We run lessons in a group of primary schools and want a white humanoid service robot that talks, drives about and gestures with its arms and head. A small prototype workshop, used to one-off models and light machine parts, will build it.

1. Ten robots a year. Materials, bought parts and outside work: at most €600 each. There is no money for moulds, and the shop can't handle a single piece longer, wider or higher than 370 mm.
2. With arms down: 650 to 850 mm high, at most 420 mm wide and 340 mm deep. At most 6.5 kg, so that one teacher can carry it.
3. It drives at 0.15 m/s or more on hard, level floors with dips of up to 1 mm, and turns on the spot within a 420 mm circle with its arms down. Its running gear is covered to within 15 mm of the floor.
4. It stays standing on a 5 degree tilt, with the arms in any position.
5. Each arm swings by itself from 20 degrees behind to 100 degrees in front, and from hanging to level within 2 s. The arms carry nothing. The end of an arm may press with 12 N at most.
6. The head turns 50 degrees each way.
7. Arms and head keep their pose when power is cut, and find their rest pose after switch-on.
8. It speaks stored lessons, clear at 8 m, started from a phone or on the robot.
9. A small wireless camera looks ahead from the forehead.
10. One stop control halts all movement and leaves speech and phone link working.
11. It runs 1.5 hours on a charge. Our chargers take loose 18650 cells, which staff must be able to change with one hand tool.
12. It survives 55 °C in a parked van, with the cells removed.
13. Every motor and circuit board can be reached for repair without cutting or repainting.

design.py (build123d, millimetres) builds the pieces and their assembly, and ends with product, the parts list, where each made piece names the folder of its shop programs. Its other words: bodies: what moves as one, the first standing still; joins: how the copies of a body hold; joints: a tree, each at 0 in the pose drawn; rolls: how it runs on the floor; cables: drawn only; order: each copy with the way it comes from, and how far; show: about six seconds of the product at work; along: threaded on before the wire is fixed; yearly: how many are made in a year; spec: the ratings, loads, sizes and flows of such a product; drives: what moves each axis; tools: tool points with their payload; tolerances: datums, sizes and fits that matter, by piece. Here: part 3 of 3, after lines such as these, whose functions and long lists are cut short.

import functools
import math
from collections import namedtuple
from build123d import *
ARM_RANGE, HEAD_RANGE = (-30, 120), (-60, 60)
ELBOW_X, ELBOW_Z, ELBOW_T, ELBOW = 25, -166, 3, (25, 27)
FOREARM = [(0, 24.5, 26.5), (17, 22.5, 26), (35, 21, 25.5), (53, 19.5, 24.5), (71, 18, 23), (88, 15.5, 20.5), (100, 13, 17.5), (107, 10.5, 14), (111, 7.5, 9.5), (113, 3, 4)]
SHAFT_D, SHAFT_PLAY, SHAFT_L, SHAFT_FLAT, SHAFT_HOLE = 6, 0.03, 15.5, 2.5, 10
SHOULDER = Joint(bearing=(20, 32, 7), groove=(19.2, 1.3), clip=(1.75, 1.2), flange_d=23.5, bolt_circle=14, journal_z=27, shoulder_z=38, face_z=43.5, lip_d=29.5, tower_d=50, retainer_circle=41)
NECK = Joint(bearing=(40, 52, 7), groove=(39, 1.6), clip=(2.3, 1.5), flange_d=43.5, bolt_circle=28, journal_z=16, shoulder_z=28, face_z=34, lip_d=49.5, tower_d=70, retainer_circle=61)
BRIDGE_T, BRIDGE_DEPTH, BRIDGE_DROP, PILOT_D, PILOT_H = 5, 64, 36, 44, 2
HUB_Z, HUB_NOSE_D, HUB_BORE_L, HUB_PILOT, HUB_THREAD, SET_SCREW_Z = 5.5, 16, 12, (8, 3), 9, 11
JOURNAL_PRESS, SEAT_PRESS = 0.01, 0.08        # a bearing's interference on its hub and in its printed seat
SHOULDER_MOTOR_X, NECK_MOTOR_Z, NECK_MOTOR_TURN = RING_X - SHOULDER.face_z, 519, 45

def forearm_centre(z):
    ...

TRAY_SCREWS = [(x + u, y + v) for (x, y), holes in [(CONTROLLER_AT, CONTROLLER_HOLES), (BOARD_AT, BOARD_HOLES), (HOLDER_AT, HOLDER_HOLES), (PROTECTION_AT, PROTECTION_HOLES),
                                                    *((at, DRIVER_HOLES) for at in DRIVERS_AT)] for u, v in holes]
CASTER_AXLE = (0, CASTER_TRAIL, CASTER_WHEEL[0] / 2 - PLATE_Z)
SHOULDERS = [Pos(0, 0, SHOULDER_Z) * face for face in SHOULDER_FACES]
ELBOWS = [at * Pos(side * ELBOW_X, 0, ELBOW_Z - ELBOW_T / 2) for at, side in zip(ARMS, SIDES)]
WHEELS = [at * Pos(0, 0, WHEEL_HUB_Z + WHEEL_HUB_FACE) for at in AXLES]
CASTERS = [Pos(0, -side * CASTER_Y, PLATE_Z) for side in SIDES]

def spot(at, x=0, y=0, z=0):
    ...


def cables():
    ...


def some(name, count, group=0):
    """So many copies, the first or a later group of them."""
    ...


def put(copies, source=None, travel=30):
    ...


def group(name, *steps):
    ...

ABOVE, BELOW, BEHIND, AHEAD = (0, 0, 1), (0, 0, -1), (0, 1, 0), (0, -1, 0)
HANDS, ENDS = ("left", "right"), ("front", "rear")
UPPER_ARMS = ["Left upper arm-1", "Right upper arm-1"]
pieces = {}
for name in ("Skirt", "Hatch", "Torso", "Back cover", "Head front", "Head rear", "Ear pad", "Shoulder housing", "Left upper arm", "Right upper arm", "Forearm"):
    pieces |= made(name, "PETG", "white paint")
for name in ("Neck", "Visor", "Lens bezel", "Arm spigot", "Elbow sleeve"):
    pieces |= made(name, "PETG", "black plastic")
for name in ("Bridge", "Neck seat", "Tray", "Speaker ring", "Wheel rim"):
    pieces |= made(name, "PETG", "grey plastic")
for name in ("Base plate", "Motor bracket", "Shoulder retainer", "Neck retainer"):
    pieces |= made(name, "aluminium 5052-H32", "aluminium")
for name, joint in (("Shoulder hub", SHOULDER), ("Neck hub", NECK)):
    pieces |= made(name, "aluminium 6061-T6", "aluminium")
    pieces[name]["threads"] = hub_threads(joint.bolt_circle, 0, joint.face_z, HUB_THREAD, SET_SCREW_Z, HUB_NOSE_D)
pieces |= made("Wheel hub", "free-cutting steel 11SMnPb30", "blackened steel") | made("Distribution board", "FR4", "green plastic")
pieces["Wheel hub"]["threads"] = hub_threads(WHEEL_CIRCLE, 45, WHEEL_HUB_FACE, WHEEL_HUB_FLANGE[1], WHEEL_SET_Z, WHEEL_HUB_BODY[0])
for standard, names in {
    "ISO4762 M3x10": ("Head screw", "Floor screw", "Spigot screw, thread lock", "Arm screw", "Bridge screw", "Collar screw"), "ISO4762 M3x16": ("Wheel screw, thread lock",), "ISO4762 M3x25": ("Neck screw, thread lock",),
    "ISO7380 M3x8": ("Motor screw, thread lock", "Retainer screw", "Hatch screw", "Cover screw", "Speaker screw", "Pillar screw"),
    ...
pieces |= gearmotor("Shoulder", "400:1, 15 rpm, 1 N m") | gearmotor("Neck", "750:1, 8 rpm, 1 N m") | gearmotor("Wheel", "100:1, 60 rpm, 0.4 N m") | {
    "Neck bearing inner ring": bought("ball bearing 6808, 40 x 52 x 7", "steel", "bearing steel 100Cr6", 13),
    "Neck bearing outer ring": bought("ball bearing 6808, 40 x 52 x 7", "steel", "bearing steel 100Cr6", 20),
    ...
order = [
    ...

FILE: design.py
    group("chassis", put("Base plate-1"), put(some("Caster nut", 8) + some("Grommet", 2), ABOVE),
          *[put([f"Caster {part}-{n}" for part in ("plate", "fork", "wheel")], BELOW) for n in (1, 2)], put(some("Caster screw, thread lock", 8), BELOW, 70),
          *[put(f"@{hand} drive", BELOW) for hand in HANDS], put(some("Bracket screw, thread lock", 4), ABOVE),
          put(some("Pillar", 4), ABOVE), put(some("Pillar screw", 4), BELOW), put("Tray-1", ABOVE), put(some("Pillar screw", 4, 1), ABOVE),
          put(["Controller-1", "Protection board-1", "Cell holder-1", *some("Motor driver", 3)], ABOVE), put("@board", ABOVE), put(some("Board screw", len(TRAY_SCREWS)), ABOVE, 50)),
    put("@chassis", BELOW, 140), put(some("Plate screw", 6), BELOW, 70),
    {"put": some("Cell", 3), "path": [[0, 0, 18], [0, 110, 0]]}, put("Hatch-1", BEHIND, 40), put(some("Hatch screw", 2), BEHIND),
    put("Back cover-1", BEHIND, 40), put(some("Cover screw", 2), BEHIND),
]

# Of the "press" joins only the bearings are plain press fits: the knurled inserts are melted in, the nuts clinched, and plug and card pushed into their contacts
joins = [[copy, host, "press"] for host, copies in {
    "Torso-1": some("Collar insert", 4) + some("Cover insert", 2) + some("Waist insert", 4),
    "Skirt-1": some("Skirt insert", 6) + some("Hatch insert", 2) + some("Speaker insert", 3),
    "Bridge-1": some("Bridge insert", 12), "Head front-1": some("Head insert", 4), "Neck-1": some("Neck insert", 4),
    "Neck seat-1": some("Retainer insert", 3, 2) + ["Neck bearing outer ring-1"], "Neck hub-1": ["Neck bearing inner ring-1"],
    "Base plate-1": some("Caster nut", 8), "Waist socket-1": ["Waist plug-1"], "Audio module-1": ["Memory card-1"],
}.items() for copy in copies]
for k, n in enumerate((1, 2)):
    joins += [[copy, host, "press"] for host, copies in {
        f"Shoulder housing-{n}": some("Retainer insert", 3, k) + [f"Shoulder bearing outer ring-{n}"], f"Shoulder hub-{n}": [f"Shoulder bearing inner ring-{n}"],
        f"Arm spigot-{n}": some("Spigot insert", 2, k), f"Motor bracket-{n}": some("Bracket nut", 2, k)}.items() for copy in copies]
    joins += [[a, b, "glue"] for a, b in ((f"Elbow sleeve-{n}", UPPER_ARMS[k]), (f"Forearm-{n}", f"Elbow sleeve-{n}"), (f"Ear pad-{n}", "Head front-1"), (f"Tyre-{n}", f"Wheel rim-{n}"),
                                          (f"Home magnet-{n}", f"Arm spigot-{n}"), (f"Home switch-{n}", f"Shoulder housing-{n}"))]
    joins += [[f"Shoulder circlip-{n}", f"Shoulder hub-{n}", "snap"], [f"Grommet-{n}", "Base plate-1", "snap"]]
joins += [["Visor-1", "Head front-1", "glue"], ["Lens bezel-1", "Head front-1", "glue"], ["Home magnet-3", "Neck-1", "glue"], ["Home switch-3", "Neck seat-1", "glue"],
          *[[copy, host, "glue"] for name, host in (("Waist dowel", "Torso-1"), ("Head dowel", "Neck-1")) for copy in some(name, 2)],
          ["Neck circlip-1", "Neck hub-1", "snap"], ["Main switch-1", "Skirt-1", "snap"],
          # The holder's spring contacts grip each cell between its ends; they are not drawn
          *[[copy, "Cell holder-1", "clamp"] for copy in some("Cell", 3)],
          # Each module is drawn as one with the socket that is soldered to the board, and pulls out of it
          *[[copy, "Distribution board-1", "solder"] for copy in ("Audio module-1", "Radio module-1")]]

bodies = {"frame": ["Torso-1"],
          "head": ["Neck-1", "Neck hub-1", "Neck motor shaft-1", "Neck bearing inner ring-1", "Neck circlip-1", "Set screw, thread lock-3", "Home magnet-3", "Head front-1", "Head rear-1", "Visor-1",
                   "Lens bezel-1", "Camera-1", *(copy for name in ("Ear pad", "Camera screw", "Head dowel") for copy in some(name, 2)),
                   *(copy for name in ("Head insert", "Head screw", "Neck insert", "Floor screw", "Neck screw, thread lock") for copy in some(name, 4))]}
joints = [{"name": "head turn", "type": "hinge", "on": "frame", "moves": "head", "at": [0, 0, NECK_MOTOR_Z + NECK.shoulder_z], "axis": [0, 0, 1], "range": list(HEAD_RANGE)}]
# Speeds and torques are the motors' at 12 V; the bridges drop 1.8 V, so the cells give 90% of those speeds and of the stall torque when full, 78% at 11.1 V
drives = [{"joint": "head turn", "by": ["Neck gearmotor-1", "Neck motor shaft-1"], "rated": 1, "peak": 2.5, "speed": 48}]
for k, (n, hand, end) in enumerate(zip((1, 2), HANDS, ENDS)):
    bodies[f"{hand} arm"] = [UPPER_ARMS[k], *some("Spigot screw, thread lock", 4, k), *some("Spigot insert", 2, k), *some("Arm screw", 2, k),
                             *(f"{name}-{n}" for name in ("Elbow sleeve", "Forearm", "Arm spigot", "Home magnet", "Shoulder hub", "Shoulder motor shaft", "Shoulder bearing inner ring", "Shoulder circlip", "Set screw, thread lock"))]
    bodies[f"{hand} wheel"] = [f"Set screw, thread lock-{3 + n}", *some("Wheel screw, thread lock", 4, k), *(f"{name}-{n}" for name in ("Wheel rim", "Tyre", "Wheel hub", "Wheel motor shaft"))]
    bodies[f"{end} caster fork"], bodies[f"{end} caster wheel"] = [f"Caster fork-{n}"], [f"Caster wheel-{n}"]
    joints += [{"name": f"{hand} shoulder", "type": "hinge", "on": "frame", "moves": f"{hand} arm", "at": list(spot(SHOULDERS[k], z=SHOULDER.shoulder_z)), "axis": [-1, 0, 0], "range": list(ARM_RANGE)},
               {"name": f"{hand} wheel", "type": "hinge", "on": "frame", "moves": f"{hand} wheel", "at": list(spot(WHEELS[k])), "axis": [1, 0, 0]},
               {"name": f"{end} caster swivel", "type": "hinge", "on": "frame", "moves": f"{end} caster fork", "at": list(spot(CASTERS[k], z=-10)), "axis": [0, 0, 1]},
               {"name": f"{end} caster wheel", "type": "hinge", "on": f"{end} caster fork", "moves": f"{end} caster wheel", "at": list(spot(CASTERS[k], *CASTER_AXLE)), "axis": [1, 0, 0]}]
    drives += [{"joint": f"{hand} shoulder", "by": [f"Shoulder gearmotor-{n}", f"Shoulder motor shaft-{n}"], "rated": 1, "peak": 2.5, "speed": 90},
               {"joint": f"{hand} wheel", "by": [f"Wheel gearmotor-{n}", f"Wheel motor shaft-{n}"], "rated": 0.4, "peak": 1.2, "speed": 360}]

product = {
    "name": "JAX humanoid teaching robot",
    "yearly": 10,
    "pieces": pieces, "bodies": bodies, "joins": joins, "joints": joints, "drives": drives, "order": order,
    "rolls": {"along": [0, -1, 0], "wheels": [*([f"{hand} wheel", f"Tyre-{k + 1}"] for k, hand in enumerate(HANDS)), *([f"{end} caster wheel", f"Caster wheel-{k + 1}"] for k, end in enumerate(ENDS))]},
    # The arms only point, and carry nothing
    "tools": [{"on": f"Forearm-{k + 1}", "at": list(spot(at, *forearm_centre(-FOREARM[-1][0])) - Vector(0, 0, ELBOW_T / 2)), "payload_kg": 0} for k, at in enumerate(ELBOWS)],
    # Battery rail, 11.1 V (12.6 full), 5 A: three cells, protection board, fuse F1, main switch, reverse-polarity MOSFET.
    # Motor rail, 11.1 V, 5 A: the battery rail through the latching stop switch, which cuts all five motors and leaves the logic alive.
    # Logic rail, 5 V, 3 A: step-down converter U1, for controller, radio, audio, home switches and camera; each driver makes its own 5 V.
    # Motor driver-1 (2 A a channel): both wheel motors, each 0.4 A rated and 1.3 A stalled, by 0.5 mm2 pairs through the grommets.
    # Motor driver-2: the neck's motor; Motor driver-3: both shoulder motors; the same currents and pairs, through the waist plug (5 A a pin).
    # Each driver takes its power from a plug of the distribution board, and enable and direction lines from the controller's header.
    # No power lead fits another's place: battery XT30 (15 A), main switch JST VH 3-way without its middle pin, stop switch JST NV 2-way (10 A each);
    # only the drivers' three JST VH 2-way plugs are alike, and they have one pin-out.
    # Home switches and camera: 0.14 mm2 leads through the waist plug to the board's loom plug; the switches go on to the controller by its ribbon.
    # Buttons and the sensing of the motor rail: inputs of the controller, by the same ribbon. Speaker: the audio module's 3 W output.
    # The ribbon is split at the controller: supply to its power header, sensing to analogue inputs, audio to serial port 3, radio to port 1. All enables are on PWM pins.
    # The worms hold every pose, so there are no brakes; moves are timed from the home switches, so there are no encoders.
    # Plugs at the boards and the motors' solder tabs are not drawn, and wires of one rail share a pin of the waist socket
    "cables": cables(),
    "tolerances": {**{name: {"datums": [[joint.flange_d / 2 - 0.5, 0, joint.face_z]],
                             "features": [{"at": [0, 0, joint.shoulder_z - 3], "d": joint.bearing[0] + JOURNAL_PRESS, "size": "js6"}, {"at": [0, 0, HUB_Z + 2], "d": SHAFT_D, "size": "H7"}]}
                      for name, joint in (("Shoulder hub", SHOULDER), ("Neck hub", NECK))},
                   **{name: {"datums": [[PILOT_D / 2 + 3, 0, BRIDGE_T]], "features": [{"at": [0, 0, joint.shoulder_z - 3], "d": joint.bearing[1] - SEAT_PRESS, "size": "JS8"}]}
                      for name, joint in (("Shoulder housing", SHOULDER), ("Neck seat", NECK))}},
    "show": [{"move": {"roll": 220}, "seconds": 1.3},
             {"move": {"head turn": 31, "left shoulder": 100, "right shoulder": -20}, "seconds": 1.6},
             {"move": {"head turn": -31, "left shoulder": 20, "right shoulder": 90}, "seconds": 1.8},
             {"move": {"head turn": 0, "left shoulder": 0, "right shoulder": 0, "roll": 0}, "seconds": 1.6}],
    "spec": {"grams": 5800, "size": [369, 300, 758], "volts": 11.1, "watts": 14, "run_hours": 1.5},
}
